**Who needs it and why**
- Road, rail and water authorities mow banks too steep for a person or a ride-on. They want a remote-controlled crawler lawn mower, with the operator standing clear.
- They buy by open tender on price, safety and spares. We plan 800 machines a year.

**Work**
- Cutting width at least 500 mm.
- Cutting height set by remote, from 30 mm or less to 150 mm or more.
- Banks up to 45 degrees, driven across, up and down, and held when stopped.
- Travel at least 2.5 km/h.
- Six-hour shifts without stopping to charge. Depots have petrol and mains power.
- Wet turf: mean ground pressure at most 10 kPa over the footprint.

**Size and mass**
- At most 1,050 mm long and 1,050 mm wide, for vans and service gates.
- At most 700 mm high, to pass under guard rails.
- At most 175 kg.

**Safety**
- Blade at rest within 3 s of a stop command or loss of radio. Travel stops too.
- After a stop at the machine, nothing moves until someone restarts it there.
- Blade tip speed at most 96 m/s.
- The tender applies the guarding and thrown-object tests of EN ISO 5395-2 for pedestrian-controlled mowers.
- Radio range at least 150 m in the open.

**Environment and upkeep**
- Rain, dust and wet clippings; washed down with a hose.
- Blade, tracks and other regular wear parts changed with hand tools.
- Wear parts available from the general trade, since tenders ask for ten years of spares.

**Cost**
- Works cost at most €2,600, for a tender price near €4,500.

## Design

**What a 45-degree bank asks**

I size the tracks, drives and brakes at the 175 kg limit, a weight of 1,717 N. Straight up 45 degrees the machine needs 1,717 × sin 45 = 1,214 N of pull, plus about 121 N if rolling resistance is a tenth of the load on the ground: 1,335 N in all.

Balance sets the tracks' length, as worked out below: 763 mm between the rear wheel and the front idler. Two 150 mm tracks then cover 228,900 mm², or 7.5 kPa at the limit. Tracks of 130 mm would pass too, with 8.7 kPa, but I keep 150 for grip on wet turf. A 550 mm blade fits between side plates 614 mm apart. Track centres of 800 mm then make the machine 950 mm wide.

**An engine that rides with the blade**

Batteries alone would be quiet. But 2 kW for six hours is 12 kWh, and lead batteries at 40 Wh/kg would weigh 300 kg. Lithium could meet the mass, but I don't see it meeting €2,600. So a petrol engine does the work, and a generator feeds electric track motors.

The engine could stand in the chassis and drive the blade by belt. The deck moves 147 mm, though, so that belt would need a moving idler. I put the engine on the deck instead, with the blade on its crankshaft. No belt then crosses to the chassis, only cables. The price is a heavier lift: engine 14 kg, generator 5 kg, deck with blade and belt drive 24 kg, together 43 kg.

The 196 cc engine is governed at 3,000 rpm, and the blade's outer corners sweep a 556 mm circle, so they run at π × 0.556 × 50 = 87 m/s. At 3,600 rpm they would reach 105 m/s and fail. A belt on 100 and 63 mm pulleys turns the 1,500 W generator at 4,760 rpm. At full output the generator takes about 2 kW of the engine's 3.6 kW, so a hard climb in thick grass starves the blade: trials must show if the 1.6 kW left will do, or a bigger engine is needed. Two 12 V 20 Ah batteries cover the peaks.

**Tracks that pull, hold and stay on**

Each track has a brushed 24 V motor of 550 W at 3,200 rpm, behind a 39:1 gearbox. That gives 57.5 N m at the sprocket after losses, and 115 N m at the peak. Brushed motors need only a plain bridge and no encoders, which serves the cost. Eleven teeth at 60 mm pitch make 0.66 m a turn; at 82 rpm that is 3.2 km/h. On a 105 mm pitch radius the two tracks pull 1,095 N rated and 2,190 N at the peak. A 30-degree climb needs 1,007 N and stays within the rating. At 45 degrees the motors run at 1.2 times their rating.

A spring brake of 4 N m on each motor holds 4 × 39 / 0.105 = 1,486 N at the track, so the pair has 2.4 times the 1,214 N that a 45-degree bank asks.

The idler takes the hardest pull from its track. Backing up a bank at peak torque, one track pulls 1,095 N and loads the idler with 1.95 times that, about 2,100 N, shared by two sealed 6202 bearings. M12 rods on both sides of the beam set it: 64 mm back to fit a track, 19 mm ahead for stretch.

The beams hang outside the side plates. With the whole machine on one track, as over a bump, 1,717 N acts 90 mm out and makes 155 N m. Two 155 mm ribs on each beam lead this up into the side plate and rail, and gussets below carry each rib's foot on to the beam's cheek. The rear wheel sits 214 mm behind the last rib, where the track runs too low for another, so a gusset above and one below brace the beam there. Wheels and sprockets are sand cast, which suits their webs and teeth at a few thousand a year; only seats, bores, keyways and hub faces are machined.

**Lifting 43 kg level**

Vertical slides would pack with wet clippings, so the deck hangs on four cranks with 175 mm arms, joined by tie rods as parallelograms. They turn 57 degrees and set the blade from 19 to 166 mm. The deck also swings 82 mm fore and aft, so its cables hang in free arches.

Near the top the arms lie level and the deck loads the cranks with 422 N × 0.175 m = 74 N m. The actuators' lever there is 47 mm, so they need 1,570 N. One 1,500 N actuator falls just short; two carry 785 N each. A 30 mm tube joins the front cranks into one rocker and keeps the sides in step.

Each actuator pushes on an 8 mm pin 26.5 mm outboard of its crank. Held by the crank alone, the pin would see 790 MPa at 1,500 N. A small outer plate on a 16 mm bar supports its far end and brings that to about 215 MPa.

**Sheet steel for 800 a year**

Press tools would not pay back at this volume. The chassis, deck and covers are laser-cut and folded steel, with rails of sawn tube: 2 mm covers, 3 mm side plates and deck, 4 mm beams, 6 mm cranks. One gusset serves ten places. Weldments are powder coated whole. Bush seats in the cranks' hubs and the deck's hangers are reamed after welding, because welding pulls them out of line.

The skirt is closed all round and reaches 10 mm below the blade; a rubber flap hangs behind. This helps to keep stones in, but it bends tall grass down before the blade meets it. Whether it still cuts cleanly must be tried; if not, the skirt's front needs raising behind a guard.

**Stopping, and keeping the electrics dry**

Batteries, fuses and boards share a box in the tail, which keeps the 16 mm² leads short. The box sheds rain and vents battery gas, but isn't sealed, so the boards are varnished. The power stages pass their heat through the wall to finned blocks in the open bay. The aerial stands outside the steel.

The stop button drops a self-holding relay: drives lose power and all brakes close until the start button is pressed. A spring brake on the flywheel closes whenever its lead is dead. With 5 N m of brake and 2 N m of drag, 0.043 kg m² stops from 314 rad/s in 1.9 s. Half a second without radio triggers the same stop.

The tail batteries cost stability nose up. With the rear wheels under the front wall of the battery box, I estimate the centre of gravity 208 mm ahead of them and 286 mm high with the deck raised, which would tip at 36 degrees. With the deck lowered it would be 43. Batteries in the nose would raise the first figure only to about 43, still short of 45, and lower the nose-down one from 53 to about 48. So I keep them in the tail and set the rear wheels 176 mm further back. The longer side plates, beams and tracks add about 8 kg, most of it at the back. That puts the centre of gravity 360 mm ahead of the rear wheels and 279 mm high with the deck raised: 360 / 279 tips at 52 degrees nose up, and 403 / 279 at 55 nose down. A tilt sensor ends forward climbs beyond 45 degrees. The price is that the track wraps 60 degrees of the sprocket instead of 84, under two teeth, so it must be tested for skipping at peak pull.

**Building and servicing it**

Boards go into the coated chassis first, then wheels, gear motors and sprockets. The rocker, rear cranks, actuators and tie rods follow. The deck is built up with its engine and hung from below on four pins. Tracks, batteries, rear cover and hood come last. The blade comes off with two bolts. A belt change also means removing the blade's adapter and the guard, then sliding the generator forward.

**Check against the brief**

- Cutting width: met, 550 mm. Cutting height: met, 19 to 166 mm.
- 45-degree banks: across, up and down, met on estimated balance, tipping at 52 degrees or more. Grip: not shown. It must reach tan 45 = 1.0 times the load on the ground, more than rubber tracks can be relied on to give on wet turf, so spikes or a winch must be worked out. Engine lubrication: few small engines are rated for 45 degrees, so the maker must confirm ours or we change it. Track skip and motor heat: to be tested. Holding: the brakes suffice, but grip and skip leave it open.
- Speed: met, 3.2 km/h at rated motor speed.
- Six-hour shift: to be tested. The generator gives 54 A; both motors at rating take 58 A, but level ground needs far less.
- Ground pressure: met, 7.0 kPa at 164 kg.
- Size: met, 1,027 × 950 × 603 mm with aerial. Mass: not shown. The estimate, 164 kg, is only 6% under the limit; it must be summed again with fuel and oil, then weighed.
- Blade stop: 2.4 s after radio loss by calculation, to be tested. Travel stop: the track brakes close on the same signal, to be tested on a bank. Restart only at the machine: met. Tip speed: 87 m/s at 3,000 rpm, but not shown off load, where engines run faster; the governor must be set to stay under 3,290 rpm.
- Guarding and thrown objects, radio range, rain, dust, wet clippings and hose: to be tested.
- Hand-tool service: met for blade, belt, tracks and batteries, though the belt is slow. Wheel bearings and crank bushes need a press, so our spares list carries wheels, rear cranks and the front rocker with theirs fitted, and these go on with hand tools; the bushes in the deck's hangers can be drawn out and in with a bolt and sleeve. Trade spares: met for belt, bearings and batteries. The track is a bought part, 150 mm wide at 60 mm pitch, but its length of 37 links must still be confirmed with a maker. Missed for the blade, which is our own laser-cut part. A bought blade of 500 to 550 mm must replace it, with the adapter made to suit and the stopping time worked out again. Missed too for sprockets and wheels, our own castings: trade ones must be found to suit the track.
- Cost: not costed, so not shown: the parts list must be priced at 800 a year. Laser-cut sheet, brushed motors, lead batteries and bought drive units serve it.

The model below still has our own blade, sprockets and wheels. We won't release it until bought ones have taken their place.

design.py (build123d, millimetres) builds the pieces and their assembly, and ends with product, the parts list, where each made piece names the folder of its shop programs. Its other words: bodies: what moves as one, the first standing still; joins: how the copies of a body hold; joints: a tree, each at 0 in the pose drawn; stops: copies that meet at the end of a range; loops: pins that close a linkage; couples: gears, screws, belts and cables; cables: drawn only; order: each copy with the way it comes from, and how far; show: about six seconds of the product at work; limbs: a latch, tab or flap that bends as part of its piece; yearly: how many are made in a year; spec: the ratings, loads, sizes and flows of such a product; drives: what moves each axis; tools: tool points with their payload. Part 1 of 3:

FILE: design.py
"""Remote-controlled crawler mower: x forward, y to the left, z up. Pairs are listed right (-y) first."""
from functools import cache
from math import acos, atan2, cos, degrees, dist, hypot, pi, radians, sin, tan

from build123d import *


SIDES = (-1, 1)
UP, DOWN = (Align.CENTER, Align.CENTER, Align.MIN), (Align.CENTER, Align.CENTER, Align.MAX)
COVER_T, PLATE_T, BEAM_T, TAB_T, CRANK_T, LUG_T = 2, 3, 4, 6, 6, 8
CLEAR = {3: 3.4, 4: 4.5, 5: 5.5, 6: 6.6, 8: 9, 10: 10.5, 12: 13}  # holes for bolts

# Body
TOP, NOSE_X, TAIL_X, INNER_Y = 567, 444, -470, 307
OUTER_Y = INNER_Y + PLATE_T
COVER_W = 2 * INNER_Y - 1
HOOD_X, CURVE_X, HOOD_R, HOOD_ANGLE, CHIN_Z, LIP = -40, 105, 480, 25, 270, 16
CREST_X = CURVE_X + HOOD_R * tan(radians(HOOD_ANGLE / 2))  # where the hood's two straight faces would meet
BROW_Z = TOP - (NOSE_X - CREST_X) * tan(radians(HOOD_ANGLE))
LID_X, SLOPE_TOP_X, SLOPE_FOOT_Z, FLOOR_Z, WALL_X = -297, -422, 509, 298, -303
WALL_TOP = TOP - COVER_T - 1  # the batteries vent by this slot, behind the lip of the rear cover
SKIRT_Z, WINDOW_BAR, SILL_Z = 148, 28, 331
RIM_X, RIM_W, RIM_LIP = (-275, -44), 28, 24
TIE_HOLES, TIE_HOLE_Z = (-230, -78), 545
TAB_W, TAB_H, TAB_INSET = 26, 20, 10
TAB_Y = INNER_Y - 0.3  # room for the coats; the bolts draw the side plates in
PILLAR_TIE_X, PILLAR_TIE_Z, AERIAL_X, AERIAL_H = (44.7, 67.6), 440, -101, 36
VENT_FIRST, VENT_PITCH, VENT_ROW_Y = 205, 53, 113  # along the hood, from its rear edge
HOOD_HOLES = ((68, -263), (240, -263), (465, -263), (465, 0))
LAMP_Y, LAMP_Z, LAMP_L, LAMP_W, LAMP_SCREWS = 197, 368, 114, 28, 98
RAIL_W, RAIL_H, RAIL_WALL, RAIL_X, RAIL_Z = 25, 50, 2.5, (-90, 418), 305
RAIL_Y = INNER_Y - RAIL_W
FRONT_TUBE, FRONT_TUBE_X = (30, 40, 2), 401  # clear of the front cranks at the top of their stroke
REAR_TUBE, REAR_TUBE_X, REAR_RAIL_L = (40, 20, 2), -328, 76

# Running gear
TRACK_Y, TRACK_W, TRACK_PITCH, TRACK_LINKS = 400, 150, 60, 37
TRACK_T, TRACK_CORD, TRACK_BAND, TRACK_TREAD = 9, 12, 18, 26  # outward from the inner face
WHEEL_R, WHEEL_W, WHEEL_HUB_D, WHEEL_HUB_L = 80, 22, 52, 46
AXLE_Z = WHEEL_R + TRACK_TREAD
REAR_X, MIDDLE_X, IDLER_X = -464, -83, 299  # the rear wheels stand far back for balance nose up, where 37 links are taut
SPROCKET_X, SPROCKET_Z, TEETH, TOOTH_H, TOOTH_ANGLE, SPOKE_ANGLE = -148, 308, 11, 13, -80, 55
SPROCKET_R = round(TEETH * TRACK_PITCH / (2 * pi)) - TRACK_CORD
SPROCKET_HUB_D, SPROCKET_HUB, SPROCKET_BORE = 46, (-36, 10), 25
BEAM_X, BEAM_Z, BEAM_H, BEAM_HALF, BEAM_NOSE = (-461, 310), 160, 100, 35, 24
BEAM_SLOTS, BEAM_SLOT_W, AXLE_SLOT = ((-496, -358), (-157, -12), (160, 340)), 28, (203, 318)
RIB_X, GUSSET_X, REAR_GUSSET_X, RIB_FOOT = (-250, 22), 200, -400, 40
LUG_X, LUG_H, LUG_OUT, LUG_FOOT_L, ROD_OUT, SLIDE_BACK, TENSION_ROD_L = 175, 40, 38, 32, 23, 36, 140
BEARING_BORE, BEARING_OD, BEARING_W, BEARING_GAP = 15, 35, 11, 14  # 6202-2RS
BEARING_END = BEARING_GAP / 2 + BEARING_W
FORK_PLAY, BUSH_LEAD_IN = 0.25, 1  # on each side of a wheel, for the coats and the weld; the axle bolt draws the fork shut
BUSH_D, BUSH_SEAT, BUSH_BORE, BUSH_SPIGOT, BUSH_COLLAR = 20, BEARING_BORE - 0.03, 10.2, 14, BEAM_HALF - BEAM_T - BEARING_END - FORK_PLAY
MOTOR_OFFSET, MOTOR_ANGLE, MOTOR_D, GEAR_LOBE_D, GEAR_RATIO = 74, 121, 110, 96, 39
GEAR_FLANGE, GEAR_DEPTH, MOTOR_L, BRAKE_L, SHOULDER_D = 8, 28, 110, 32, 32
GEAR_BOLTS = ((-68, 15), (68, 15), (-26, -60), (26, -60))
HUB_SEAT = TRACK_Y + SPROCKET_HUB[0] - OUTER_Y  # from the side plate to the sprocket's hub
HUB_FACE = TRACK_Y + SPROCKET_HUB[1] - OUTER_Y

# Deck lift
PIVOT_X, PIVOT_Z, CRANK_Y = (298, -72), 310, 262
TIE_ARM, TIE_ANGLE, PUSH_ARM, PUSH_ANGLE = 130, 46, 65, 55
DECK_ARM, DECK_ANGLE = 175, 188
STAY_AT, STAY_D, FORK_Y = (86, 62), 16, 302
CROSS_TUBE_AT, CROSS_TUBE_D, CROSS_TUBE_WALL = (62, 38), 30, 3  # makes one rocker of the two front cranks
HUB_PLAY, DECK_PLAY, EYE_W = 1, 2, 14  # free on each side, between hub and rail and between hanger and crank
ACTUATOR_X, ACTUATOR_Y, ACTUATOR_Z, ACTUATOR_IN, STROKE = 66, 294.5, 352, 216, 60
PIN_D, BUSH_OD, BUSH_L, BUSH_FLANGE = 12, 18, 8, 3  # flanged bronze bush 12 x 18 x 8
CRANK_HUB_D, CRANK_SPIGOT_D, CRANK_SPIGOT_L, CRANK_HUB_L = 30, 26, 8, RAIL_Y - CRANK_Y - CRANK_T - BUSH_FLANGE - HUB_PLAY
EYE_GAP, HANGER_Y = ACTUATOR_Y - EYE_W / 2 - CRANK_Y - CRANK_T - 0.5, CRANK_Y - DECK_PLAY - BUSH_FLANGE - CRANK_T / 2
HANGER_TAB = 50  # stands in a slot of the deck top, which sets the pitch of the pins
CLEVIS_W, CLEVIS_SLOT, CLEVIS_L = 16, 32, 48  # DIN 71752, 8 x 32
TIE_D, TIE_THREAD, TIE_THREAD_L, TIE_RELIEF, TIE_FREE = 10, 8, 23, (6, 3), 10  # free thread for a lock nut, and to level the deck
TIE_L = PIVOT_X[0] - PIVOT_X[1] - 2 * (CLEVIS_L + TIE_FREE)

# Deck
DECK_X, DECK_L, DECK_W, DECK_R, DECK_Z, DECK_H = -60, 680, 580, 110, 205, 72
ENGINE_X, ENGINE_Z, ENGINE_PCD, CRANK_D = -50, 251, 203, 25
PEDESTAL_X, PEDESTAL_W, OPENING_X, OPENING_W = (-255, 135), 250, (-245, 120), 208  # from the crankshaft
GUARD_BOLTS = [(x, y) for x in (-220, 95) for y in (-142, 142)]
GENERATOR_GAP, GENERATOR_D, GENERATOR_EARS, GENERATOR_EAR_T, GENERATOR_SHAFT = 177, 112, 72, 8, 15
BELT_SLACKEN, BELT_TAKE_UP, PEDESTAL_INSET = 18, 14, 4  # the generator slides so far each way
FLAP_W, FLAP_L, FLAP_T, FLAP_Z, FLAP_LEAN, FLAP_TEETH, FLAP_NOTCH = 430, 100, 4, 179, 27, 20, 14
FLAP_LIP, FLAP_TOP, FLAP_SQUEEZE, FLAP_BOLTS = (22, 36), 4, 0.5, [(20, y) for y in (-195, -65, 65, 195)]
PULLEY_D, SMALL_PULLEY_D, PULLEY_Z, PULLEY_L, SMALL_PULLEY_L = 100, 63, 241, 28, 25
GROOVE_AT, GROOVE_W, GROOVE_DEPTH, BELT_RISE, BELT_H = 17, 9.7, 11, 2, 8  # SPZ section
GROOVE_ANGLE = {PULLEY_D: 38, SMALL_PULLEY_D: 34}  # ISO 4183
BLADE_L, BLADE_W, BLADE_T, BLADE_Z, BLADE_BOLTS = 550, 60, 4, 143, 33
EDGE_X, EDGE_Y, EDGE_ANGLE, EDGE_LAND, WING_X, WING_ANGLE = 170, -38, 30, 0.4, 195, 25
ADAPTER_D, ADAPTER_FLANGE_D, ADAPTER_FLANGE, ADAPTER_FILLET, PILOT_D, PILOT_L = 42, 90, 10, 3, 42, 4.5
RECESS_D, RECESS_L = 35.5, 9  # keeps the centre bolt above the edge of the skirt
ADAPTER_L = PULLEY_Z - PULLEY_L - BLADE_Z - BLADE_T

# Rear box
PANEL_METER_Y, PANEL_BUTTON_Y, PANEL_SOCKET_Y, PANEL_STOP_Y = -238, (-155, 15, 100, 180), -80, 255
UPPER_GROMMET, UPPER_HOLE, LOWER_GROMMET, LOWER_HOLE = (272, 530), 25, (235, 478), 30
UPPER_SEATS = ({"lift": (5.5, 2, 5), "engine": (-5.5, -2, 5), "right lamp": (1, -6, 3.5), "left lamp": (-1, 6, 3.5)}, 
               {"lift": (-5.5, -2.5, 5), "aerial": (-4.5, 5, 2.5), "plus": (4, 4.3, 7), "minus": (4, -4.3, 7)})  # place and size of each cable
LOWER_SEATS = {"motor A": (-4.5, -3.5, 6), "motor B": (4.5, -3.5, 6), "brake": (0, 5.5, 4)}
HOOD_PLUG, HOOD_PLUG_X, HOOD_PLUG_Z = (50, 16, 16), -205, 528
BATTERY, BATTERY_X, STRAP_W, STRAP_T, STRAP_X, STRAP_FOOT = (77, 181, 167), -416, 30, 4, -428, 30
PAD_L, PAD_T, PAD_SQUEEZE, STOP_L, STOP_H = 320, 10, 3.3, 300, 20
SIDE_PAD, BATTERY_PLAY = (60, 20, 6), 4  # foam fills the play on each side, and takes up the cases' tolerance of 2
DRIVE_BOARD, DRIVE_AT, CONTROL_BOARD, CONTROL_AT = (110, 80), (205, 380), (170, 110), (0, 480)
BOARD_T, BOARD_CORNER, BOARD_HOLE_INSET, STANDOFF_L, TERMINAL_H = 1.6, 3, 5, 10, 10
BOARD_LIFT = STANDOFF_L - COVER_T
SINK, SINK_BOSS, SINK_SCREWS, SINK_PAD = (88, 44, 6), (70, 6), (80, 30), 2.5  # the board squeezes the pad to 2
FINS, FIN_PITCH, FIN_T, FIN_H = 9, 8, 2, 20
CONTACTOR_AT, RECEIVER_AT = (60, 360), (-140, 500)
FUSE_AT, GENERATOR_FUSE_AT, FUSE_BOX_AT = [(160, z) for z in (508, 478, 541)]  # above the batteries, in reach once the cover is off
DRIVE_SOCKETS = {"plus": (-22, -29), "minus": (22, -29), "motor A": (-22, 29), "motor B": (22, 29), "signal": (0, -33)}
CONTROL_SOCKETS = {"left lift": (-69, 46), "supply": (-54, 46), "panel": (-25.5, 46), "engine": (28, 46), "lamps": (50, 46), "right lift": (69, 46), "left drive": (-64, -47), "left brake": (-47, -47),
                   "contactor": (-35, -47), "right brake": (-23, -47), "right drive": (64, -47), "receiver": (78, -22)}
UNIT_FOOT = 5  # thickness of the bought units' flanges
CONTACTOR_FEET, FUSE_FEET = 68, 80
UNIT_SCREWS = [(y + s * wide / 2, z) for (y, z), wide in ((CONTACTOR_AT, CONTACTOR_FEET), *[(at, FUSE_FEET) for at in (FUSE_AT, GENERATOR_FUSE_AT, FUSE_BOX_AT)]) for s in SIDES]


def polar(r, angle, x=0, y=0):
    return x + r * cos(radians(angle)), y + r * sin(radians(angle))


TIE_PIN, PUSH_PIN, DECK_PIN = polar(TIE_ARM, TIE_ANGLE), polar(PUSH_ARM, PUSH_ANGLE), polar(DECK_ARM, DECK_ANGLE)
ROD_EYE = (PIVOT_X[0] + PUSH_PIN[0], PIVOT_Z + PUSH_PIN[1])
ACTUATOR_L = dist(ROD_EYE, (ACTUATOR_X, ACTUATOR_Z))
ACTUATOR_TILT = degrees(atan2(ROD_EYE[1] - ACTUATOR_Z, ROD_EYE[0] - ACTUATOR_X))
HANGER_H = PIVOT_Z + DECK_PIN[1] - DECK_Z
MOTOR_AT = polar(MOTOR_OFFSET, MOTOR_ANGLE, SPROCKET_X, SPROCKET_Z)
ENGINE_FEET = [polar(ENGINE_PCD / 2, a) for a in (0, 120, 240)]
SLOPE_NORMAL = degrees(atan2(SLOPE_TOP_X - TAIL_X, SLOPE_FOOT_Z - TOP))
SLOPE_MIDDLE = ((SLOPE_TOP_X + TAIL_X) / 2, (TOP + SLOPE_FOOT_Z) / 2)
STRAP_BOLT_Y = BATTERY[1] + BATTERY_PLAY + STRAP_T + STRAP_FOOT / 2 + 2.5
AERIAL_Y = OUTER_Y - RIM_W / 2
FLOOR_TAB_Y = INNER_Y - 22


def on_hood(run, depth=0):
    """x, z and the outward direction of the hood, so far along it from its rear edge and so deep under its face."""
    run -= CURVE_X - HOOD_X
    turn = min(max(degrees(run / HOOD_R), 0), HOOD_ANGLE)
    x, z = polar(HOOD_R - depth, 90 - turn, CURVE_X, TOP - HOOD_R)
    return *polar(run - HOOD_R * radians(turn), -turn, x, z), 90 - turn


HOOD_TABS = [on_hood(20, TAB_INSET), on_hood(243, TAB_INSET + 0.1), on_hood(458, TAB_INSET), (NOSE_X - TAB_INSET, 297, 0)]
LID_TABS = [(-377, TOP - TAB_INSET, 90), (*polar(-TAB_INSET, SLOPE_NORMAL, *SLOPE_MIDDLE), SLOPE_NORMAL), (TAIL_X + TAB_INSET, 445, 180), (TAIL_X + TAB_INSET, 344, 180)]


# Outlines that several pieces share

def outline(*corners):
    """A closed outline through corners (x, y) or (x, y, radius)."""
    with BuildSketch() as shape:
        with BuildLine():
            Polyline(*[c[:2] for c in corners], close=True)
        make_face()
        for x, y, r in (c for c in corners if len(c) > 2 and c[2]):
            fillet(shape.vertices().sort_by_distance((x, y, 0))[0], r)
    face = shape.face()
    return face if face.normal_at().Z > 0 else -face


def bent(t, *corners):
    """The edge of a folded sheet, t thick to the right of corners (x, y) or (x, y, inside radius)."""
    ways = [(Vector(*b[:2]) - Vector(*a[:2])).normalized() for a, b in zip(corners, corners[1:])]
    face, back = [], []
    for c, a, b in zip(corners, ways[:1] + ways, ways + ways[-1:]):
        turn, r = a.cross(b).Z, c[2] if len(c) > 2 else t
        mitre = Vector(a.Y + b.Y, -a.X - b.X) * (t / (1 + a.dot(b)))
        near, far = (0, 0) if abs(turn) < 1e-9 else (r, r + t) if turn > 0 else (r + t, r)
        face.append((*c[:2], near))
        back.append((c[0] + mitre.X, c[1] + mitre.Y, far))
    return outline(*face, *back[::-1])


def tangents(wheels):
    """The outward direction of each straight run round circles (x, y, r), listed anticlockwise."""
    return [degrees(atan2(b[1] - a[1], b[0] - a[0]) - acos((a[2] - b[2]) / dist(a[:2], b[:2]))) for a, b in zip(wheels, wheels[1:] + wheels[:1])]


def wrap(*wheels):
    """The outline that a belt takes round circles (x, y, r), listed anticlockwise."""
    out = tangents(wheels)
    with BuildSketch() as shape:
        with BuildLine():
            for a, b, here, after in zip(wheels, wheels[1:] + wheels[:1], out, out[1:] + out[:1]):
                run = Line(polar(a[2], here, *a[:2]), polar(b[2], here, *b[:2]))
                TangentArc(run @ 1, polar(b[2], after, *b[:2]), tangent=run % 1)
        make_face()
    return shape.sketch


def turned(*corners):
    """A round body about z from its half section, corners (r, z) or (r, z, radius)."""
    with BuildPart() as body:
        revolve(Plane.XZ * outline(*corners), Axis.Z)
    return body.part


def ring(outside, bore, length, edge=0.3):
    with BuildPart() as body:
        Cylinder(outside / 2, length, align=UP)
        Hole(bore / 2)
        if edge:
            chamfer(body.edges().filter_by(GeomType.CIRCLE), edge)
    return body.part


def box_tube(w, h, wall, length):
    with BuildPart() as tube:
        with BuildSketch():
            RectangleRounded(w, h, 2 * wall)
            RectangleRounded(w - 2 * wall, h - 2 * wall, wall, mode=Mode.SUBTRACT)
        extrude(amount=length / 2, both=True)
    return tube.part


KEYS = {15: (5, 5, 3, 2.3), 25: (8, 7, 4, 3.3)}  # DIN 6885 by shaft: width, height, depth in shaft and hub


def keyway(bore):
    """The slot in a hub, toward +x."""
    with BuildPart() as slot:
        Box(bore / 2 + KEYS[bore][3], KEYS[bore][0], 400, align=(Align.MIN, Align.CENTER, Align.CENTER))
    return slot.part


def key_seat(shaft, z):
    return Plane((shaft / 2 - KEYS[shaft][2], 0, z), x_dir=(0, 0, 1), z_dir=(1, 0, 0)).location


def make_key(shaft, length):
    with BuildPart() as key:
        with BuildSketch():
            SlotOverall(length, KEYS[shaft][0])
        extrude(amount=KEYS[shaft][1])
    return key.part


# Chassis

def gear_bolts():
    return [polar(hypot(u, v), degrees(atan2(v, u)) + MOTOR_ANGLE - 90, SPROCKET_X, SPROCKET_Z) for u, v in GEAR_BOLTS]


@cache
def make_right_side_plate():
    bar_z, bar_r = TOP - WINDOW_BAR, HOOD_R - WINDOW_BAR
    bar_x = CURVE_X + bar_r * tan(radians(HOOD_ANGLE / 2))
    with BuildPart() as plate:
        with BuildSketch():
            add(outline((TAIL_X, SKIRT_Z, 3), (BEAM_X[1], SKIRT_Z, 3), (BEAM_X[1], BEAM_Z + 4, 5), (351, 256, 6),
                        (NOSE_X, CHIN_Z - 3, 15), (NOSE_X, BROW_Z, 4), (CREST_X, TOP, HOOD_R), (SLOPE_TOP_X, TOP, 4), (TAIL_X, SLOPE_FOOT_Z, 4)))
            add(outline((-139, bar_z, 8), (-45, 368, 10), (35, 368, 20), (59, bar_z, 8)), mode=Mode.SUBTRACT)
            add(outline((82, bar_z, 8), (59, 385, 3), (77, 385, 5), (77, SILL_Z, 4), (420, SILL_Z, 16), (420, bar_z - (420 - bar_x) * tan(radians(HOOD_ANGLE)), 8), (bar_x, bar_z, bar_r)), mode=Mode.SUBTRACT)
            add(wrap((SPROCKET_X, SPROCKET_Z, GEAR_LOBE_D / 2 + 1), (*MOTOR_AT, MOTOR_D / 2 + 7)), mode=Mode.SUBTRACT)
            with Locations((sum(RIM_X) / 2, TOP)):  # the rim's root
                Rectangle(RIM_X[1] - RIM_X[0], 4 * PLATE_T, mode=Mode.SUBTRACT)
            with Locations((RIM_X[0] - PLATE_T / 2, TOP), (RIM_X[1] + PLATE_T / 2, TOP)):  # bend reliefs
                SlotOverall(7 * PLATE_T, PLATE_T, rotation=90, mode=Mode.SUBTRACT)
            for d, places in ((CLEAR[6], [t[:2] for t in HOOD_TABS + LID_TABS]), (CLEAR[8], gear_bolts()), (PIN_D + 0.5, [(x, PIVOT_Z) for x in PIVOT_X]),
                              (8.3, [(ACTUATOR_X, ACTUATOR_Z)]), (6, [(x, TIE_HOLE_Z) for x in TIE_HOLES])):
                with Locations(*places):
                    Circle(d / 2, mode=Mode.SUBTRACT)
        extrude(amount=PLATE_T)
        with BuildSketch(Plane.YZ.offset(RIM_X[0])):
            add(bent(PLATE_T, (TOP - 2 * PLATE_T - 1, PLATE_T), (TOP, PLATE_T), (TOP, PLATE_T - RIM_W), (TOP - RIM_LIP, PLATE_T - RIM_W)))
        extrude(amount=RIM_X[1] - RIM_X[0])
    return plate.part


def make_left_side_plate():
    with BuildPart() as plate:
        add(mirror(make_right_side_plate(), Plane.XY, mode=Mode.PRIVATE))
        with BuildSketch(Plane.XZ.offset(-TOP)):  # the aerial stands on the rim
            with Locations((AERIAL_X, INNER_Y - AERIAL_Y)):
                Circle(8.2 / 2)
        extrude(amount=PLATE_T, mode=Mode.SUBTRACT)
    return plate.part


def beam_side(top):
    """The side of a track beam up to the height top, with its axle holes."""
    low, high = BEAM_Z - BEAM_H, BEAM_Z - 10
    with BuildSketch() as side:
        with BuildLine():
            Polyline((BEAM_X[0], high), (BEAM_X[0], top), (BEAM_X[1], top), (BEAM_X[1], high))
            SagittaArc((BEAM_X[1], high), (BEAM_X[1], low), BEAM_NOSE)
            Line((BEAM_X[1], low), (BEAM_X[0], low))
            SagittaArc((BEAM_X[0], low), (BEAM_X[0], high), BEAM_NOSE)
        make_face()
        with Locations((REAR_X, AXLE_Z), (MIDDLE_X, AXLE_Z)):
            Circle(CLEAR[10] / 2, mode=Mode.SUBTRACT)
        with Locations((sum(AXLE_SLOT) / 2, AXLE_Z)):
            SlotCenterToCenter(AXLE_SLOT[1] - AXLE_SLOT[0], CLEAR[10], mode=Mode.SUBTRACT)
    return side.sketch


@cache
def make_left_beam():
    with BuildPart() as beam:
        with BuildSketch(Plane.YZ):
            add(bent(BEAM_T, (OUTER_Y - TRACK_Y, BEAM_Z), (BEAM_HALF, BEAM_Z), (BEAM_HALF, BEAM_Z - BEAM_H)))
        extrude(amount=500, both=True)
        with BuildSketch(Plane.XZ.offset(-BEAM_HALF)):
            add(beam_side(BEAM_Z + 1))
        extrude(amount=TRACK_Y + BEAM_HALF, mode=Mode.INTERSECT)
        with BuildSketch(Plane.XY.offset(BEAM_Z)):  # the wheels' rims pass through the top
            for a, b in BEAM_SLOTS:
                with Locations(((a + b) / 2, 0)):
                    RectangleRounded(b - a, BEAM_SLOT_W, 8)
        extrude(amount=-BEAM_T, mode=Mode.SUBTRACT)
    return beam.part


def make_right_beam():
    return mirror(make_left_beam(), Plane.XZ)


def make_beam_cheek():
    """Welded in a jig, on gauge blocks that are pinned through the axle holes."""
    with BuildPart() as cheek:
        with BuildSketch():
            add(beam_side(BEAM_Z - BEAM_T))
        extrude(amount=BEAM_T, dir=(0, 0, 1))
    return cheek.part


def make_gusset():
    with BuildPart() as gusset:
        extrude(outline((6, 0), (RIB_FOOT, 0), (RIB_FOOT, 5), (5, 70), (0, 70), (0, 6)), BEAM_T / 2, both=True)
    return gusset.part


def make_rib():
    with BuildPart() as rib:  # its top tapers in under the track and bears on the rail
        extrude(outline((6, 0), (RIB_FOOT, 0), (RIB_FOOT, 5), (26, 112, 10), (8, 155, 3), (0, 155), (0, 6)), BEAM_T / 2, both=True)
    return rib.part


def make_rail():
    with BuildPart() as rail:
        add(box_tube(RAIL_W, RAIL_H, RAIL_WALL, RAIL_X[1] - RAIL_X[0]))
        with BuildSketch(Plane.YZ):
            with Locations(*[(PIVOT_Z - RAIL_Z, x - sum(RAIL_X) / 2) for x in PIVOT_X]):
                Circle((PIN_D + 0.2) / 2)
        extrude(amount=RAIL_W, both=True, mode=Mode.SUBTRACT)
    return rail.part


def make_rear_rail():
    return box_tube(RAIL_W, RAIL_H, RAIL_WALL, REAR_RAIL_L)


def make_front_cross_member():
    return box_tube(*FRONT_TUBE, 2 * RAIL_Y)


def make_rear_cross_member():
    return box_tube(*REAR_TUBE, 2 * INNER_Y)


def make_actuator_bracket():
    foot = RAIL_Z - 5 - ACTUATOR_Z
    with BuildPart() as bracket:
        extrude(outline((-30, foot, 3), (25, foot, 3), (25, -26, 3), (12, -22, 3), (12, 13, 8), (-14, 13, 8)), BEAM_T)
        Hole(8.3 / 2)
    return bracket.part


def make_lug_foot():
    with BuildPart() as foot:
        with BuildSketch():
            RectangleRounded(LUG_FOOT_L, LUG_H + 12, 3)
        extrude(amount=BEAM_T)
    return foot.part


def eye_plate(start, hole):
    """A plate that stands out from the beam, with the hole for the tension rod."""
    with BuildPart() as plate:
        extrude(outline((start, -LUG_H / 2), (LUG_OUT, -LUG_H / 2, 4), (LUG_OUT, LUG_H / 2, 4), (start, LUG_H / 2)), LUG_T / 2, both=True)
        with Locations((ROD_OUT, 0)):
            Hole(hole / 2)
    return plate.part


def make_tension_lug():
    return eye_plate(BEAM_T, CLEAR[12])


def make_slide_end():
    return eye_plate(0.5, 12.3)


@cache
def make_tension_slide():
    with BuildPart() as slide:
        with BuildSketch(Plane.YZ.offset(-SLIDE_BACK)):
            add(bent(BEAM_T, (LUG_H / 2, LUG_OUT - 2), (LUG_H / 2, 0), (-LUG_H / 2, 0), (-LUG_H / 2, LUG_OUT - 2)))
        extrude(amount=SLIDE_BACK + 14)
        with BuildSketch(Plane.XZ):
            Polygon((-SLIDE_BACK + 8, LUG_OUT - 2), (14, 10), (14, LUG_OUT), (-SLIDE_BACK + 8, LUG_OUT), align=None)
        extrude(amount=LUG_H, both=True, mode=Mode.SUBTRACT)
        Hole(CLEAR[10] / 2)
    return slide.part


def board_holes(size):
    return [(i * (size[0] / 2 - BOARD_HOLE_INSET), j * (size[1] / 2 - BOARD_HOLE_INSET)) for i in ((-1, 0, 1) if size == CONTROL_BOARD else SIDES) for j in SIDES]


STANDOFFS = [(y + u, z + v) for size, y, z in [(DRIVE_BOARD, s * DRIVE_AT[0], DRIVE_AT[1]) for s in SIDES] + [(CONTROL_BOARD, *CONTROL_AT)] for u, v in board_holes(size)]
SINK_HOLES = [(s * DRIVE_AT[0] + i * SINK_SCREWS[0] / 2, DRIVE_AT[1] + j * SINK_SCREWS[1] / 2) for s in SIDES for i in SIDES for j in SIDES]


def make_battery_tray():
    """Floor and front wall of the rear box, which sheds rain but is not sealed: it drains and vents by the seams round its cover."""
    with BuildPart() as tray:
        with BuildSketch(Plane.XZ):
            add(bent(COVER_T, (WALL_X, WALL_TOP), (WALL_X, FLOOR_Z), (TAIL_X + COVER_T + 0.5, FLOOR_Z)))
        extrude(amount=INNER_Y, both=True)
        with BuildSketch(Plane.YZ.offset(WALL_X)):
            for d, places in ((UPPER_HOLE, [(s * UPPER_GROMMET[0], UPPER_GROMMET[1]) for s in SIDES]), (LOWER_HOLE, [(s * LOWER_GROMMET[0], LOWER_GROMMET[1]) for s in SIDES]),
                              (4.2, STANDOFFS), (CLEAR[3], SINK_HOLES), (CLEAR[5], UNIT_SCREWS)):
                with Locations(*places):
                    Circle(d / 2)
            with Locations(*[(s * DRIVE_AT[0], DRIVE_AT[1]) for s in SIDES]):  # the heat blocks reach in, bedded in sealant
                Rectangle(SINK_BOSS[0] + 0.6, SINK[1] + 0.6)
        extrude(amount=-COVER_T, mode=Mode.SUBTRACT)
        with BuildSketch(Plane.XY.offset(FLOOR_Z)):
            with Locations(*[(x, s * y) for s in SIDES for x, y in ((STRAP_X, STRAP_BOLT_Y), (TAIL_X + TAB_INSET, FLOOR_TAB_Y))]):
                Circle(CLEAR[6] / 2)
        extrude(amount=COVER_T, mode=Mode.SUBTRACT)
    return tray.part


def make_battery_stop():
    with BuildPart() as stop:
        with BuildSketch():
            RectangleRounded(STOP_L, STOP_H, 2)
        extrude(amount=BEAM_T)
    return stop.part


def make_battery_strap():
    half, high = BATTERY[1] + STRAP_T + BATTERY_PLAY, BATTERY[2] + PAD_T - PAD_SQUEEZE + STRAP_T
    with BuildPart() as strap:
        with BuildSketch(Plane.YZ):
            add(bent(STRAP_T, (-half - STRAP_FOOT, STRAP_T), (-half, STRAP_T), (-half, high), (half, high), (half, STRAP_T), (half + STRAP_FOOT, STRAP_T)))
        extrude(amount=STRAP_W / 2, both=True)
        with Locations((0, -STRAP_BOLT_Y), (0, STRAP_BOLT_Y)):
            Hole(CLEAR[6] / 2)
    return strap.part


def make_battery_pad():
    with BuildPart() as pad:
        Box(STRAP_W, PAD_L, PAD_T, align=UP)
    return pad.part


def make_side_pad():
    with BuildPart() as pad:
        Box(*SIDE_PAD, align=DOWN)
    return pad.part


# Covers

def hood_plane(run, y):
    x, z, out = on_hood(run)
    return Plane((x, y, z), x_dir=(sin(radians(out)), 0, -cos(radians(out))), z_dir=(cos(radians(out)), 0, sin(radians(out))))


def make_hood():
    with BuildPart() as hood:
        with BuildSketch(Plane.XZ):
            add(bent(COVER_T, (HOOD_X, TOP - LIP), (HOOD_X, TOP), (CREST_X, TOP, HOOD_R - COVER_T), (NOSE_X, BROW_Z), (NOSE_X, CHIN_Z)))
        extrude(amount=COVER_W / 2, both=True)
        for k in range(4):  # chevrons down the middle, a row of slanted vents on each side
            w, h = (30, 24) if k == 3 else (16, 32)
            with BuildSketch(hood_plane(VENT_FIRST + 22 + k * VENT_PITCH, 0)):
                Polygon((-20, 0), (-20 + 0.7 * h, -h), (w - 20 + 0.7 * h, -h), (w - 20, 0), (w - 20 + 0.7 * h, h), (-20 + 0.7 * h, h), align=None)
                for s in SIDES:
                    with Locations((0, s * VENT_ROW_Y)):
                        Polygon(*[(-23, -11 * s), (5, -11 * s), (23, 11 * s), (-5, 11 * s)][::s], align=None)
            extrude(amount=6, both=True, mode=Mode.SUBTRACT)
        for run, y in HOOD_HOLES:  # for cable ties
            with Locations(hood_plane(run, y).location):
                Cylinder(2.5, 10, mode=Mode.SUBTRACT)
        with BuildSketch(Plane.YZ.offset(NOSE_X)):
            with Locations(*[(s * LAMP_Y, LAMP_Z) for s in SIDES]):
                Circle(4)
                with GridLocations(LAMP_SCREWS, 0, 2, 1):
                    Circle(CLEAR[4] / 2)
            with Locations((0, LAMP_Z + 30)):
                Circle(2.5)
        extrude(amount=-COVER_T, mode=Mode.SUBTRACT)
    return hood.part


def panel_plane(y=0):
    return Plane((SLOPE_MIDDLE[0], y, SLOPE_MIDDLE[1]), x_dir=(0, -1, 0), z_dir=(cos(radians(SLOPE_NORMAL)), 0, sin(radians(SLOPE_NORMAL))))


def make_rear_cover():
    with BuildPart() as cover:
        with BuildSketch(Plane.XZ):
            add(bent(COVER_T, (TAIL_X, FLOOR_Z), (TAIL_X, SLOPE_FOOT_Z), (SLOPE_TOP_X, TOP), (LID_X, TOP), (LID_X, TOP - LIP)))
        extrude(amount=COVER_W / 2, both=True)
        with BuildSketch(panel_plane()):
            with Locations((-PANEL_METER_Y, 0)):
                Rectangle(45.5, 26.5)
            with Locations(*[(-y, 0) for y in (*PANEL_BUTTON_Y, PANEL_SOCKET_Y)]):
                Circle(16.2 / 2)
            with Locations((-PANEL_STOP_Y, 0)):
                Circle(22.3 / 2)
        extrude(amount=-COVER_T, mode=Mode.SUBTRACT)
    return cover.part


@cache
def make_cover_tab():
    """Welded to its cover in a jig that has the holes of the side plates, so that any cover fits any chassis."""
    edge = TAB_INSET - COVER_T
    with BuildPart() as tab:
        extrude(outline((-TAB_W / 2, edge, 3), (-TAB_W / 2, edge - TAB_H + 2, 6), (TAB_W / 2, edge - TAB_H + 2, 6), (TAB_W / 2, edge, 3)), TAB_T)
        Hole(3)  # tapped M6
    return tab.part


# Running gear

TRACK_WHEELS = ((REAR_X, AXLE_Z, WHEEL_R), (IDLER_X, AXLE_Z, WHEEL_R), (SPROCKET_X, SPROCKET_Z, SPROCKET_R))


def track_stations(shift):
    """A plane on the track's inner face at each link: x along the track, z outward. Shift 0 lies on the sprocket's teeth."""
    out = tangents(TRACK_WHEELS)
    legs = []  # length on the cord line, wheel, direction at the start, turn
    for a, b, before, after in zip(TRACK_WHEELS, TRACK_WHEELS[1:] + TRACK_WHEELS[:1], out[-1:] + out[:-1], out):
        turn = (after - before) % 360
        legs += [(radians(turn) * (a[2] + TRACK_CORD), a, before, turn), (dist(polar(a[2], after, *a[:2]), polar(b[2], after, *b[:2])), a, after, 0)]
    loop = sum(leg[0] for leg in legs)
    first = sum(leg[0] for leg in legs[:4]) + radians((TOOTH_ANGLE - out[1]) % (360 / TEETH)) * (SPROCKET_R + TRACK_CORD)
    for k in range(TRACK_LINKS):
        run = (first + (k + shift) * loop / TRACK_LINKS) % loop
        for length, wheel, way, turn in legs:
            if run <= length:
                break
            run -= length
        way += turn * run / length
        at = polar(0 if turn else run, way + 90, *polar(wheel[2], way, *wheel[:2]))
        yield Plane((*at, 0), x_dir=(*polar(1, way + 90), 0), z_dir=(*polar(1, way), 0)).location


@cache
def make_track():
    half = TRACK_W / 2
    grown = lambda by: wrap(*[(x, y, r + by) for x, y, r in TRACK_WHEELS])
    with BuildPart() as block:  # tread block, with a notched neck and a sloping shoulder
        extrude(Plane.XY.offset(5) * outline((-20, half), (-20, 52), (-9, 44), (-9, 32), (-16, 26), (-16, 3), (20, 3), (20, 30), (14, 35), (14, 45), (20, 51), (20, half)), TRACK_TREAD - 5, taper=9)
        with BuildSketch(Plane.YZ):
            Polygon((half, TRACK_T + 3), (half, TRACK_TREAD + 1), (half - 13, TRACK_TREAD + 1), align=None)
        extrude(amount=30, both=True, mode=Mode.SUBTRACT)
    with BuildPart() as lugs:  # a pair of guide lugs
        with BuildSketch(Plane.XY.offset(3)):
            with GridLocations(0, 48, 1, 2):
                Rectangle(24, 23)
        extrude(amount=-27, taper=13)
    with BuildPart() as pocket:  # for a tooth of the sprocket
        with BuildSketch(Plane.XY.offset(-3)):
            Rectangle(34, 24.5)
        with BuildSketch(Plane.XY.offset(TOOTH_H + 1)):
            Rectangle(20, 20)
        loft()
    with BuildPart() as track:
        extrude(grown(TRACK_T), half, both=True)
        extrude(grown(TRACK_BAND), 19, both=True)
        extrude(grown(0), half, both=True, mode=Mode.SUBTRACT)
        add([place * block.part for place in track_stations(0.25)] + [place * mirror(block.part, Plane.XZ, mode=Mode.PRIVATE) for place in track_stations(0.75)])
        add([place * lug for place in track_stations(0.5) for lug in lugs.solids()])
        add([place * pocket.part for place in track_stations(0)], mode=Mode.SUBTRACT)
        split(bisect_by=Plane.XZ, keep=Keep.BOTTOM)  # the floor flattens the blocks' corners
    return track.part


def sprocket_casting(stock=0):
    """The sprocket as cast, with stock on the faces of its hub. The mould parts at z = 0."""
    hub, (back, front), rim = SPROCKET_HUB_D / 2, SPROCKET_HUB, SPROCKET_R
    with BuildSketch() as window:
        Circle(73)
        Circle(33, mode=Mode.SUBTRACT)
        with Locations((15, 15)):
            Rectangle(80, 80, align=(Align.MIN, Align.MIN), mode=Mode.INTERSECT)
        fillet(window.vertices(), 7)
    with BuildPart() as casting:
        add(turned((0, back - stock), (hub - 0.035 * (stock - back - 6), back - stock), (hub, -6, 3), (78, -6, 2), (80, -10, 2), (rim - 0.4, -10, 2), (rim, 0),
                   (rim - 0.4, 10, 2), (80, 10, 2), (78, 6, 2), (hub, 6, 2), (hub - 0.25 * (stock + front - 6), front + stock), (0, front + stock)))
        for s in SIDES:
            with BuildSketch(Plane.XY.offset(6.5 * s)):
                with PolarLocations(0, 4, SPOKE_ANGLE - TOOTH_ANGLE):
                    add(window.sketch)
            extrude(amount=-6.5 * s, taper=4, mode=Mode.SUBTRACT)
        with BuildSketch() as teeth:
            with PolarLocations(0, TEETH):
                add(outline((rim - 6, -15.5), (rim + TOOTH_H - 0.5, -7, 3), (rim + TOOTH_H - 0.5, 7, 3), (rim - 6, 15.5)))
        for s in SIDES:
            extrude(teeth.sketch, 7.5 * s, taper=3)
    return casting.part


@cache
def make_sprocket():
    with BuildPart() as sprocket:
        add(sprocket_casting())
        Hole(SPROCKET_BORE / 2)
        for z, way in zip(SPROCKET_HUB, (0, 180)):  # lead-ins
            with Locations(Location((0, 0, z), (way, 0, 0))):
                Cone(SPROCKET_BORE / 2 + 0.5, SPROCKET_BORE / 2, 0.5, align=UP, mode=Mode.SUBTRACT)
        add(keyway(SPROCKET_BORE), mode=Mode.SUBTRACT)
    return sprocket.part


def wheel_casting(stock=0):
    """A wheel as cast, with stock on the faces of its hub. The mould parts at z = 0."""
    hub, half = WHEEL_HUB_D / 2, WHEEL_W / 2
    side = lambda end: [(0, end), (hub - 0.035 * (end - 3.5), end), (hub, 3.5, 4), (WHEEL_R - 13, 3.5, 3), (WHEEL_R - 12, half, 3), (WHEEL_R - 0.3, half, 6)]
    with BuildPart() as casting:
        add(turned(*side(WHEEL_HUB_L / 2 + stock), (WHEEL_R, 0), *[(r, -z, *rest) for r, z, *rest in side(WHEEL_HUB_L / 2 + stock)[::-1]]))
        with PolarLocations(47, 5):
            add(turned((0, -4), (12.5, -4), (12, 0), (12.5, 4), (0, 4)), mode=Mode.SUBTRACT)
    return casting.part


WHEEL_SEAT, WHEEL_LIP_D, WHEEL_LEAD_IN = BEARING_OD - 0.016, 30, 0.8  # N7 for the turning outer rings
WHEEL_WEB_D, WHEEL_WEB_L = 21, 10  # the shoulder between the bearings also centres the spacer


@cache
def make_wheel():
    end, seat, shoulder, web = WHEEL_HUB_L / 2, WHEEL_SEAT / 2, BEARING_GAP / 2, WHEEL_WEB_L / 2
    side = [(0, end), (seat + WHEEL_LEAD_IN, end), (seat, end - WHEEL_LEAD_IN), (seat, shoulder), (WHEEL_LIP_D / 2, shoulder), (WHEEL_LIP_D / 2, web), (WHEEL_WEB_D / 2, web)]
    with BuildPart() as wheel:
        add(wheel_casting())
        add(turned(*side, *[(r, -z) for r, z in side[::-1]]), mode=Mode.SUBTRACT)
    return wheel.part


@cache
def make_axle_bush():
    bore, seat, r = BUSH_BORE / 2, BUSH_SEAT / 2, BUSH_D / 2
    return turned((bore, -BUSH_SPIGOT), (seat - BUSH_LEAD_IN, -BUSH_SPIGOT), (seat, BUSH_LEAD_IN - BUSH_SPIGOT), (seat, 0), (r, 0), (r, BUSH_COLLAR - BUSH_LEAD_IN),
                  (r - BUSH_LEAD_IN, BUSH_COLLAR), (bore, BUSH_COLLAR))


def make_bearing_spacer():
    return ring(BUSH_D, BEARING_BORE + 0.2, BEARING_GAP)


# Deck lift

def crank(*lobes):
    """A bell crank: the tie arm, the deck arm, which dips under the track motor, and further lobes."""
    pivot, knee = (0, 0, 19), (*polar(100, DECK_ANGLE + 18), 17)
    with BuildPart() as plate:
        with BuildSketch() as shape:
            for link in (wrap(pivot, (*TIE_PIN, 10.5)), wrap(pivot, knee), wrap(knee, (*DECK_PIN, 16)), *lobes):
                add(link)
        extrude(amount=CRANK_T)
        Hole((CRANK_SPIGOT_D + 0.3) / 2)
        with Locations(TIE_PIN):
            Hole(8.2 / 2)
        with Locations(DECK_PIN):
            Hole((PIN_D + 0.2) / 2)
    return plate.part


@cache
def make_front_crank():
    with BuildPart() as plate:
        add(crank(wrap((0, 0, 19), (*STAY_AT, 12), (30, 62, 8)), wrap((*STAY_AT, 12), (*TIE_PIN, 10.5)), wrap((0, 0, 19), (*CROSS_TUBE_AT, CROSS_TUBE_D / 2 + 4.5))))
        with Locations(PUSH_PIN):
            Hole(8.2 / 2)
    return plate.part


@cache
def make_rear_crank():
    return crank(outline((-45, -8), (10, 0), (70, 78), (25, 48, 60)))


def make_cross_tube():
    return ring(CROSS_TUBE_D, CROSS_TUBE_D - 2 * CROSS_TUBE_WALL, 2 * CRANK_Y, 0)


def make_fork_plate():
    with BuildPart() as plate:
        extrude(outline((24, 36, 3), (86, 39), (87, 43), (101, 47, 3), (97, 72, 4), (85, 79, 4), (72, 71, 5), (24, 68, 3)), BEAM_T)
        with Locations(PUSH_PIN):
            Hole(8.3 / 2)
    return plate.part


def make_fork_stay():
    with BuildPart() as stay:
        Cylinder(STAY_D / 2, FORK_Y - CRANK_Y - CRANK_T, align=UP)
    return stay.part


def make_tie_rod():
    shoulder, neck, r = TIE_L / 2, TIE_RELIEF[0] / 2, TIE_THREAD / 2
    end = [(TIE_D / 2, shoulder), (neck, shoulder), (neck, shoulder + TIE_RELIEF[1]), (r, shoulder + TIE_RELIEF[1]), (r, shoulder + TIE_THREAD_L - 1), (r - 1, shoulder + TIE_THREAD_L), (0, shoulder + TIE_THREAD_L)]
    return turned(*end, *[(x, -z) for x, z in end[::-1]])


@cache
def make_crank_hub():
    """Its shoulder lies on the crank at z = 0. It holds a bush at each end."""
    bore, r, spigot, end, top = BUSH_OD / 2, CRANK_HUB_D / 2, CRANK_SPIGOT_D / 2, -CRANK_SPIGOT_L, CRANK_HUB_L
    return turned((bore, end + 0.5), (bore + 0.5, end), (spigot - 0.5, end), (spigot, end + 0.5), (spigot, 0), (r, 0), (r, top - 0.5), (r - 0.5, top), (bore + 0.5, top), (bore, top - 0.5))


def make_eye_spacer():
    return ring(14, 8.5, EYE_GAP)


@cache
def make_deck_hanger():
    with BuildPart() as hanger:
        with BuildSketch():
            Circle(17)
            add(outline((-17, 0), (-28, -HANGER_H), (95, -HANGER_H), (95, 12 - HANGER_H, 4), (24, 24 - HANGER_H, 20), (17, 0)))
            with Locations((HANGER_TAB / 2, -HANGER_H)):
                Rectangle(HANGER_TAB, 2 * PLATE_T)
        extrude(amount=CRANK_T / 2, both=True)
        Hole(BUSH_OD / 2)
    return hanger.part


# Deck

def make_deck_top():
    with BuildPart() as top:
        with BuildSketch():
            with Locations((DECK_X - ENGINE_X, 0)):
                RectangleRounded(DECK_L, DECK_W, DECK_R)
            with Locations((sum(OPENING_X) / 2, 0)):  # the belt drive is fitted through this
                RectangleRounded(OPENING_X[1] - OPENING_X[0], OPENING_W, 25, mode=Mode.SUBTRACT)
            with Locations(*GUARD_BOLTS):
                Circle(CLEAR[6] / 2, mode=Mode.SUBTRACT)
            with Locations(*[(x + DECK_PIN[0] + way * HANGER_TAB / 2 - ENGINE_X, s * HANGER_Y) for x, way in zip(PIVOT_X, (1, -1)) for s in SIDES]):
                Rectangle(HANGER_TAB + 0.2, CRANK_T + 0.4, mode=Mode.SUBTRACT)
        extrude(amount=PLATE_T)
    return top.part


def make_deck_skirt():
    """Closed all round to 10 below the blade: the grass passes under its edge."""
    x, y, r = DECK_L / 2, DECK_W / 2, DECK_R - PLATE_T
    with BuildPart() as skirt:
        extrude(bent(PLATE_T, (0, y), (x, y, r), (x, -y, r), (0, -y)), DECK_H - PLATE_T)
    return skirt.part


def make_flap_lip():
    """The flap lies on z = 0 and hangs toward +x; the other leg lies on the skirt."""
    with BuildPart() as lip:
        with BuildSketch(Plane.XZ):
            add(bent(BEAM_T, polar(FLAP_LIP[0], 180 - FLAP_LEAN), (0, 0), (FLAP_LIP[1], 0)))
        extrude(amount=FLAP_W / 2, both=True)
        with Locations(*FLAP_BOLTS):
            Hole(3)  # tapped M6
    return lip.part


def flap_corners():
    """The flap's outline, with its fringe."""
    fringe = [(FLAP_L - FLAP_NOTCH * deep, (k + share) * FLAP_W / FLAP_TEETH - FLAP_W / 2) for k in range(1, FLAP_TEETH) for share, deep in ((-0.25, 0), (0, 1), (0.25, 0))]
    return [(FLAP_TOP, FLAP_W / 2), (FLAP_TOP, -FLAP_W / 2), (FLAP_L, -FLAP_W / 2), *fringe, (FLAP_L, FLAP_W / 2)]


def make_stone_flap():
    with BuildPart() as flap:
        extrude(outline(*flap_corners()), FLAP_T)
        with Locations(*FLAP_BOLTS):
            Hole(CLEAR[6] / 2)
    return flap.part


def make_flap_strip():
    with BuildPart() as strip:
        with BuildSketch():
            with Locations((FLAP_BOLTS[0][0], 0)):
                RectangleRounded(22, FLAP_W, 3)
            with Locations(*FLAP_BOLTS):
                Circle(CLEAR[6] / 2, mode=Mode.SUBTRACT)
        extrude(amount=PLATE_T)
    return strip.part


def make_engine_pedestal():
    half, high = PEDESTAL_W / 2, ENGINE_Z - DECK_Z
    with BuildPart() as pedestal:
        with BuildSketch(Plane.YZ.offset(PEDESTAL_X[0])):
            add(bent(BEAM_T, (-half, -high), (-half, 0), (half, 0), (half, -high)))
        extrude(amount=PEDESTAL_X[1] - PEDESTAL_X[0])
        with BuildSketch():
            Circle(30.3)  # the engine's pilot
            with Locations(*ENGINE_FEET):
                Circle(CLEAR[8] / 2)
            with Locations(((BELT_SLACKEN - BELT_TAKE_UP) / 2 - GENERATOR_GAP, 0)):  # the generator slides to tension the belt
                SlotCenterToCenter(BELT_SLACKEN + BELT_TAKE_UP, 30)
                with GridLocations(0, 2 * GENERATOR_EARS, 1, 2):
                    SlotCenterToCenter(BELT_SLACKEN + BELT_TAKE_UP, CLEAR[8])
        extrude(amount=-BEAM_T, mode=Mode.SUBTRACT)
    return pedestal.part


def make_pedestal_end():
    half, high = PEDESTAL_W / 2 - BEAM_T, ENGINE_Z - DECK_Z - BEAM_T
    with BuildPart() as end:  # shuts the belt in
        extrude(outline((-half, 0), (half, 0), (half, high, BEAM_T), (-half, high, BEAM_T)), PLATE_T / 2, both=True)
    return end.part

def make_nut_plate():
    """Slides under the pedestal with the generator, whose bolts are so worked from above."""
    with BuildPart() as plate:
        with BuildSketch():
            add(wrap((0, -GENERATOR_EARS, 12), (0, 0, 30)))
            add(wrap((0, 0, 30), (0, GENERATOR_EARS, 12)))
            Circle(GENERATOR_SHAFT / 2 + PULLEY_HUB + 2.5, mode=Mode.SUBTRACT)
        extrude(amount=LUG_T)
        with GridLocations(0, 2 * GENERATOR_EARS, 1, 2):
            Hole(4)  # tapped M8
    return plate.part


def make_belt_guard():
    with BuildPart() as guard:
        with BuildSketch():
            with Locations((sum(OPENING_X) / 2, 0)):
                RectangleRounded(OPENING_X[1] - OPENING_X[0] + 30, 2 * GUARD_BOLTS[1][1] + 24, 20)
            Circle(ADAPTER_D / 2 + 3, mode=Mode.SUBTRACT)
            with Locations(*GUARD_BOLTS):
                Circle(CLEAR[6] / 2, mode=Mode.SUBTRACT)
        extrude(amount=COVER_T)
    return guard.part


PULLEY_RIM, PULLEY_HUB = 8, 10  # half the rim's width; the hub's wall


def pulley(pitch, bore, length):
    """A V pulley that hangs from its hub's face at z = 0."""
    r, hub, b = pitch / 2 + BELT_RISE, bore / 2 + PULLEY_HUB, bore / 2
    floor = GROOVE_W / 2 - GROOVE_DEPTH * tan(radians(GROOVE_ANGLE[pitch] / 2))
    with BuildPart() as wheel:
        add(turned((b + 0.5, 0), (hub, 0), (hub, PULLEY_RIM - GROOVE_AT), (r, PULLEY_RIM - GROOVE_AT), (r, GROOVE_W / 2 - GROOVE_AT), (r - GROOVE_DEPTH, floor - GROOVE_AT),
                   (r - GROOVE_DEPTH, -floor - GROOVE_AT), (r, -GROOVE_W / 2 - GROOVE_AT), (r, -length), (b + 0.5, -length), (b, 0.5 - length), (b, -0.5)))
        add(keyway(bore), mode=Mode.SUBTRACT)
    return wheel.part


def make_engine_pulley():
    return pulley(PULLEY_D, CRANK_D, PULLEY_L)


def make_generator_pulley():
    return pulley(SMALL_PULLEY_D, GENERATOR_SHAFT, SMALL_PULLEY_L)


def make_blade_adapter():
    b = CRANK_D / 2
    with BuildPart() as adapter:
        add(turned((b, RECESS_L - PILOT_L), (RECESS_D / 2, RECESS_L - PILOT_L), (RECESS_D / 2, -PILOT_L), (PILOT_D / 2 - 0.5, -PILOT_L),
                   (PILOT_D / 2, 0.5 - PILOT_L), (PILOT_D / 2, 0), (ADAPTER_FLANGE_D / 2, 0), (ADAPTER_FLANGE_D / 2, ADAPTER_FLANGE),
                   (ADAPTER_D / 2, ADAPTER_FLANGE, ADAPTER_FILLET), (ADAPTER_D / 2, ADAPTER_L), (b + 0.5, ADAPTER_L), (b, ADAPTER_L - 0.5)))
        add(keyway(CRANK_D), mode=Mode.SUBTRACT)
        with Locations((0, -BLADE_BOLTS), (0, BLADE_BOLTS)):
            Hole(4)  # tapped M8
    return adapter.part


def blade_blank():
    """The blade before its edges are ground. It turns clockwise, seen from above."""
    tip, half, root = BLADE_L / 2, BLADE_W / 2, 6
    end = [(EDGE_X - 8, -half), (EDGE_X, EDGE_Y), (tip, EDGE_Y), (tip, root), (WING_X, root), (WING_X - 4, root - 4, 4), (WING_X - 22, root - 4, 12), (WING_X - 60, half, 30)]
    with BuildPart() as wing:
        with BuildSketch(Plane.YZ.offset(WING_X)):
            add(bent(BLADE_T, (root - 1, BLADE_T), (root + 6, BLADE_T, 2 * BLADE_T), polar(30, WING_ANGLE, root + 6, BLADE_T)))
        extrude(amount=tip - WING_X)
    with BuildPart() as blade:
        extrude(outline(*end, *[(-x, -y, *r) for x, y, *r in end]), BLADE_T)
        with PolarLocations(0, 2):
            add(wing.part)
        Hole(PILOT_D / 2 + 0.15)
        with GridLocations(2 * BLADE_BOLTS, 0, 2, 1):
            Hole(CLEAR[8] / 2)
    return blade.part


def make_blade():
    with BuildPart() as bevel:
        with BuildSketch(Plane.YZ.offset(EDGE_X - 20)):
            Polygon((EDGE_Y, EDGE_LAND), polar(10, EDGE_ANGLE, EDGE_Y, EDGE_LAND), (EDGE_Y, 10), align=None)
        extrude(amount=BLADE_L / 2)
    with BuildPart() as blade:
        add(blade_blank())
        with PolarLocations(0, 2):
            add(bevel.part, mode=Mode.SUBTRACT)
    return blade.part


# Boards

def bare_board(size):
    with BuildPart() as board:
        with BuildSketch():
            RectangleRounded(*size, BOARD_CORNER)
            with Locations(*board_holes(size)):
                Circle(1.6, mode=Mode.SUBTRACT)
        extrude(amount=BOARD_T)
    return board.part


def make_drive_board():
    return bare_board(DRIVE_BOARD)


def make_control_board():
    return bare_board(CONTROL_BOARD)


def make_heat_block():
    """An extrusion: its flange lies outside the wall at z = 0, its boss reaches in to the board, and its fins stand upright in the engine bay."""
    with BuildPart() as block:
        Box(*SINK, align=DOWN)
        Box(SINK_BOSS[0], SINK[1], COVER_T + SINK_BOSS[1], align=UP)
        with Locations((0, 0, -SINK[2])), GridLocations(FIN_PITCH, 0, FINS, 1):
            Box(FIN_T, SINK[1], FIN_H, align=DOWN)
        with GridLocations(*SINK_SCREWS, 2, 2):
            Hole(1.5)  # tapped M3
    return block.part


# Bought units

@cache
def make_gearbox_case():
    """The output axis is z, outward from the side plate's face; the motor lies toward +y."""
    with BuildPart() as case:
        extrude(wrap((0, 0, GEAR_LOBE_D / 2), (0, MOTOR_OFFSET, MOTOR_D / 2)), -GEAR_DEPTH)
        with Locations((0, MOTOR_OFFSET)):
            add(turned((0, 0), (MOTOR_D / 2, 0), (MOTOR_D / 2, 5, 2), (MOTOR_D / 2 - 8, 5), (MOTOR_D / 2 - 9, 2), (0, 2)))
        with BuildSketch():
            Circle(GEAR_LOBE_D / 2 + 6)
            for u, v in GEAR_BOLTS:
                add(wrap((0, 0, 30), (u, v, 11)))
            with Locations(*GEAR_BOLTS):
                Circle(CLEAR[8] / 2, mode=Mode.SUBTRACT)
        extrude(amount=GEAR_FLANGE)
        add(turned((0, 0), (32, 0), (27, HUB_SEAT - 2, 3), (0, HUB_SEAT - 2)))  # holds the output's bearings and lip seal
        with BuildSketch(Plane.XY.offset(-2)):
            add(wrap((0, 0, GEAR_LOBE_D / 2 - 4), (0, MOTOR_OFFSET, MOTOR_D / 2 - 6)))
        extrude(amount=6 - GEAR_DEPTH, mode=Mode.SUBTRACT)
        with Locations((0, 0, -2)):
            Cylinder(SHOULDER_D / 2 + 0.05, HUB_SEAT, align=UP, mode=Mode.SUBTRACT)
        with Locations((0, MOTOR_OFFSET, -GEAR_DEPTH)):
            Cylinder(6.05, 5, align=UP, mode=Mode.SUBTRACT)
    return case.part


GEAR_KEY_L, GEAR_KEY_Z = 40, (HUB_SEAT + HUB_FACE) / 2  # 48 MPa on the hub at rated torque, 96 at the peak


def make_gearbox_output():
    with BuildPart() as shaft:
        add(turned((0, -22), (42, -22), (42, -2.1), (SHOULDER_D / 2, -2.1), (SHOULDER_D / 2, HUB_SEAT), (SPROCKET_BORE / 2, HUB_SEAT), (SPROCKET_BORE / 2, HUB_FACE - 1.5),
                   (SPROCKET_BORE / 2 - 0.5, HUB_FACE - 1), (6, HUB_FACE - 1), (6, HUB_FACE + 22), (5, HUB_FACE + 23), (0, HUB_FACE + 23)))
        add(key_seat(SPROCKET_BORE, GEAR_KEY_Z) * make_key(SPROCKET_BORE, GEAR_KEY_L), mode=Mode.SUBTRACT)
    return shaft.part


def make_motor_can():
    r = MOTOR_D / 2
    with BuildPart() as can:
        add(turned((r, 0), (r, -MOTOR_L, 5), (6.05, -MOTOR_L), (6.05, 10 - MOTOR_L), (r - 14, 10 - MOTOR_L), (r - 14, 0)))
        with Locations((0, r - 3, 35 - MOTOR_L)):  # cable gland
            Cylinder(9, 8, rotation=(-90, 0, 0), align=UP)
    return can.part


def make_motor_armature():
    return turned((0, 24), (MOTOR_OFFSET - 43, 24), (MOTOR_OFFSET - 43, 6), (6, 6), (6, -4), (30, -8), (40, -16), (40, -68), (30, -76), (18, -78), (18, -96), (6, -96),
                  (6, -MOTOR_L - 0.1), (28, -MOTOR_L - 0.1), (28, -MOTOR_L - 5.5), (9, -MOTOR_L - 5.5), (9, -MOTOR_L - 14), (0, -MOTOR_L - 14))


def make_motor_brake():
    return turned((38, 0), (38, -BRAKE_L, 1), (24, -BRAKE_L), (24, 1 - BRAKE_L), (9.5, 1 - BRAKE_L), (9.5, -5.7), (29.5, -5.7), (29.5, 0))


ACTUATOR_CASE, ACTUATOR_MOTOR, ACTUATOR_TUBE, ACTUATOR_CAP = (17, 40), 40, (51, 165), 14


def make_actuator_housing():
    """The rear pin lies along z through the origin; the rod points to +x and the motor lies toward +y."""
    with BuildPart() as housing:
        with BuildSketch(Plane.YZ.offset(ACTUATOR_CASE[0])):
            with Locations((ACTUATOR_MOTOR / 2, 0)):
                RectangleRounded(ACTUATOR_MOTOR + 38, 38, 14)
        extrude(amount=ACTUATOR_CASE[1] - ACTUATOR_CASE[0])
        fillet(housing.faces().sort_by(Axis.X)[0].edges(), 3)
        with BuildSketch(Plane.YZ.offset(ACTUATOR_CASE[1])):
            RectangleRounded(37, 34, 10)
        extrude(amount=ACTUATOR_TUBE[0] - ACTUATOR_CASE[1])
        extrude(outline((-9, -9, 8), (ACTUATOR_CASE[0] + 1, -9), (ACTUATOR_CASE[0] + 1, 9), (-9, 9, 8)), 11.5, both=True)
        Hole(8.2 / 2)
    return housing.part


def make_actuator_motor():
    with BuildPart() as motor:
        with Locations(Location((ACTUATOR_CASE[1], ACTUATOR_MOTOR, 0), (0, 90, 0))):
            add(turned((0, 0), (18, 0), (18, 76, 2), (5, 76), (5, 79, 1), (0, 79)))
    return motor.part


def make_actuator_tube():
    with BuildPart() as tube:
        with BuildSketch(Plane.YZ.offset(ACTUATOR_TUBE[0])):
            RectangleRounded(35, 31, 7)
            with GridLocations(9, 31, 3, 2):
                Circle(1.2, mode=Mode.SUBTRACT)
            with GridLocations(35, 10, 2, 2):
                Circle(1.2, mode=Mode.SUBTRACT)
            Circle(12.1, mode=Mode.SUBTRACT)
        extrude(amount=ACTUATOR_TUBE[1] - ACTUATOR_TUBE[0])
    return tube.part


def make_actuator_cap():
    with BuildPart() as cap:
        with BuildSketch(Plane.YZ.offset(ACTUATOR_TUBE[1])):
            RectangleRounded(37, 33, 8)
            Circle(10.05, mode=Mode.SUBTRACT)
        extrude(amount=ACTUATOR_CAP)
    return cap.part


def make_actuator_rod():
    """The eye lies at the origin; the nut at the inner end runs between the housing and the cap."""
    tail, nut = ACTUATOR_TUBE[0] - ACTUATOR_IN, ACTUATOR_TUBE[1] - ACTUATOR_IN - STROKE
    with BuildPart() as rod:
        with Locations(Rotation(0, 90, 0)):
            add(turned((5, tail), (12, tail), (12, nut), (10, nut), (10, 9), (9, 10), (0, 10), (0, -25), (5, -25)))
        with Locations(*[(0, 0, s * (EYE_W / 2 + 5)) for s in SIDES]):  # the eye's flats
            Box(48, 30, 10, mode=Mode.SUBTRACT)
        Hole(8.2 / 2)
    return rod.part
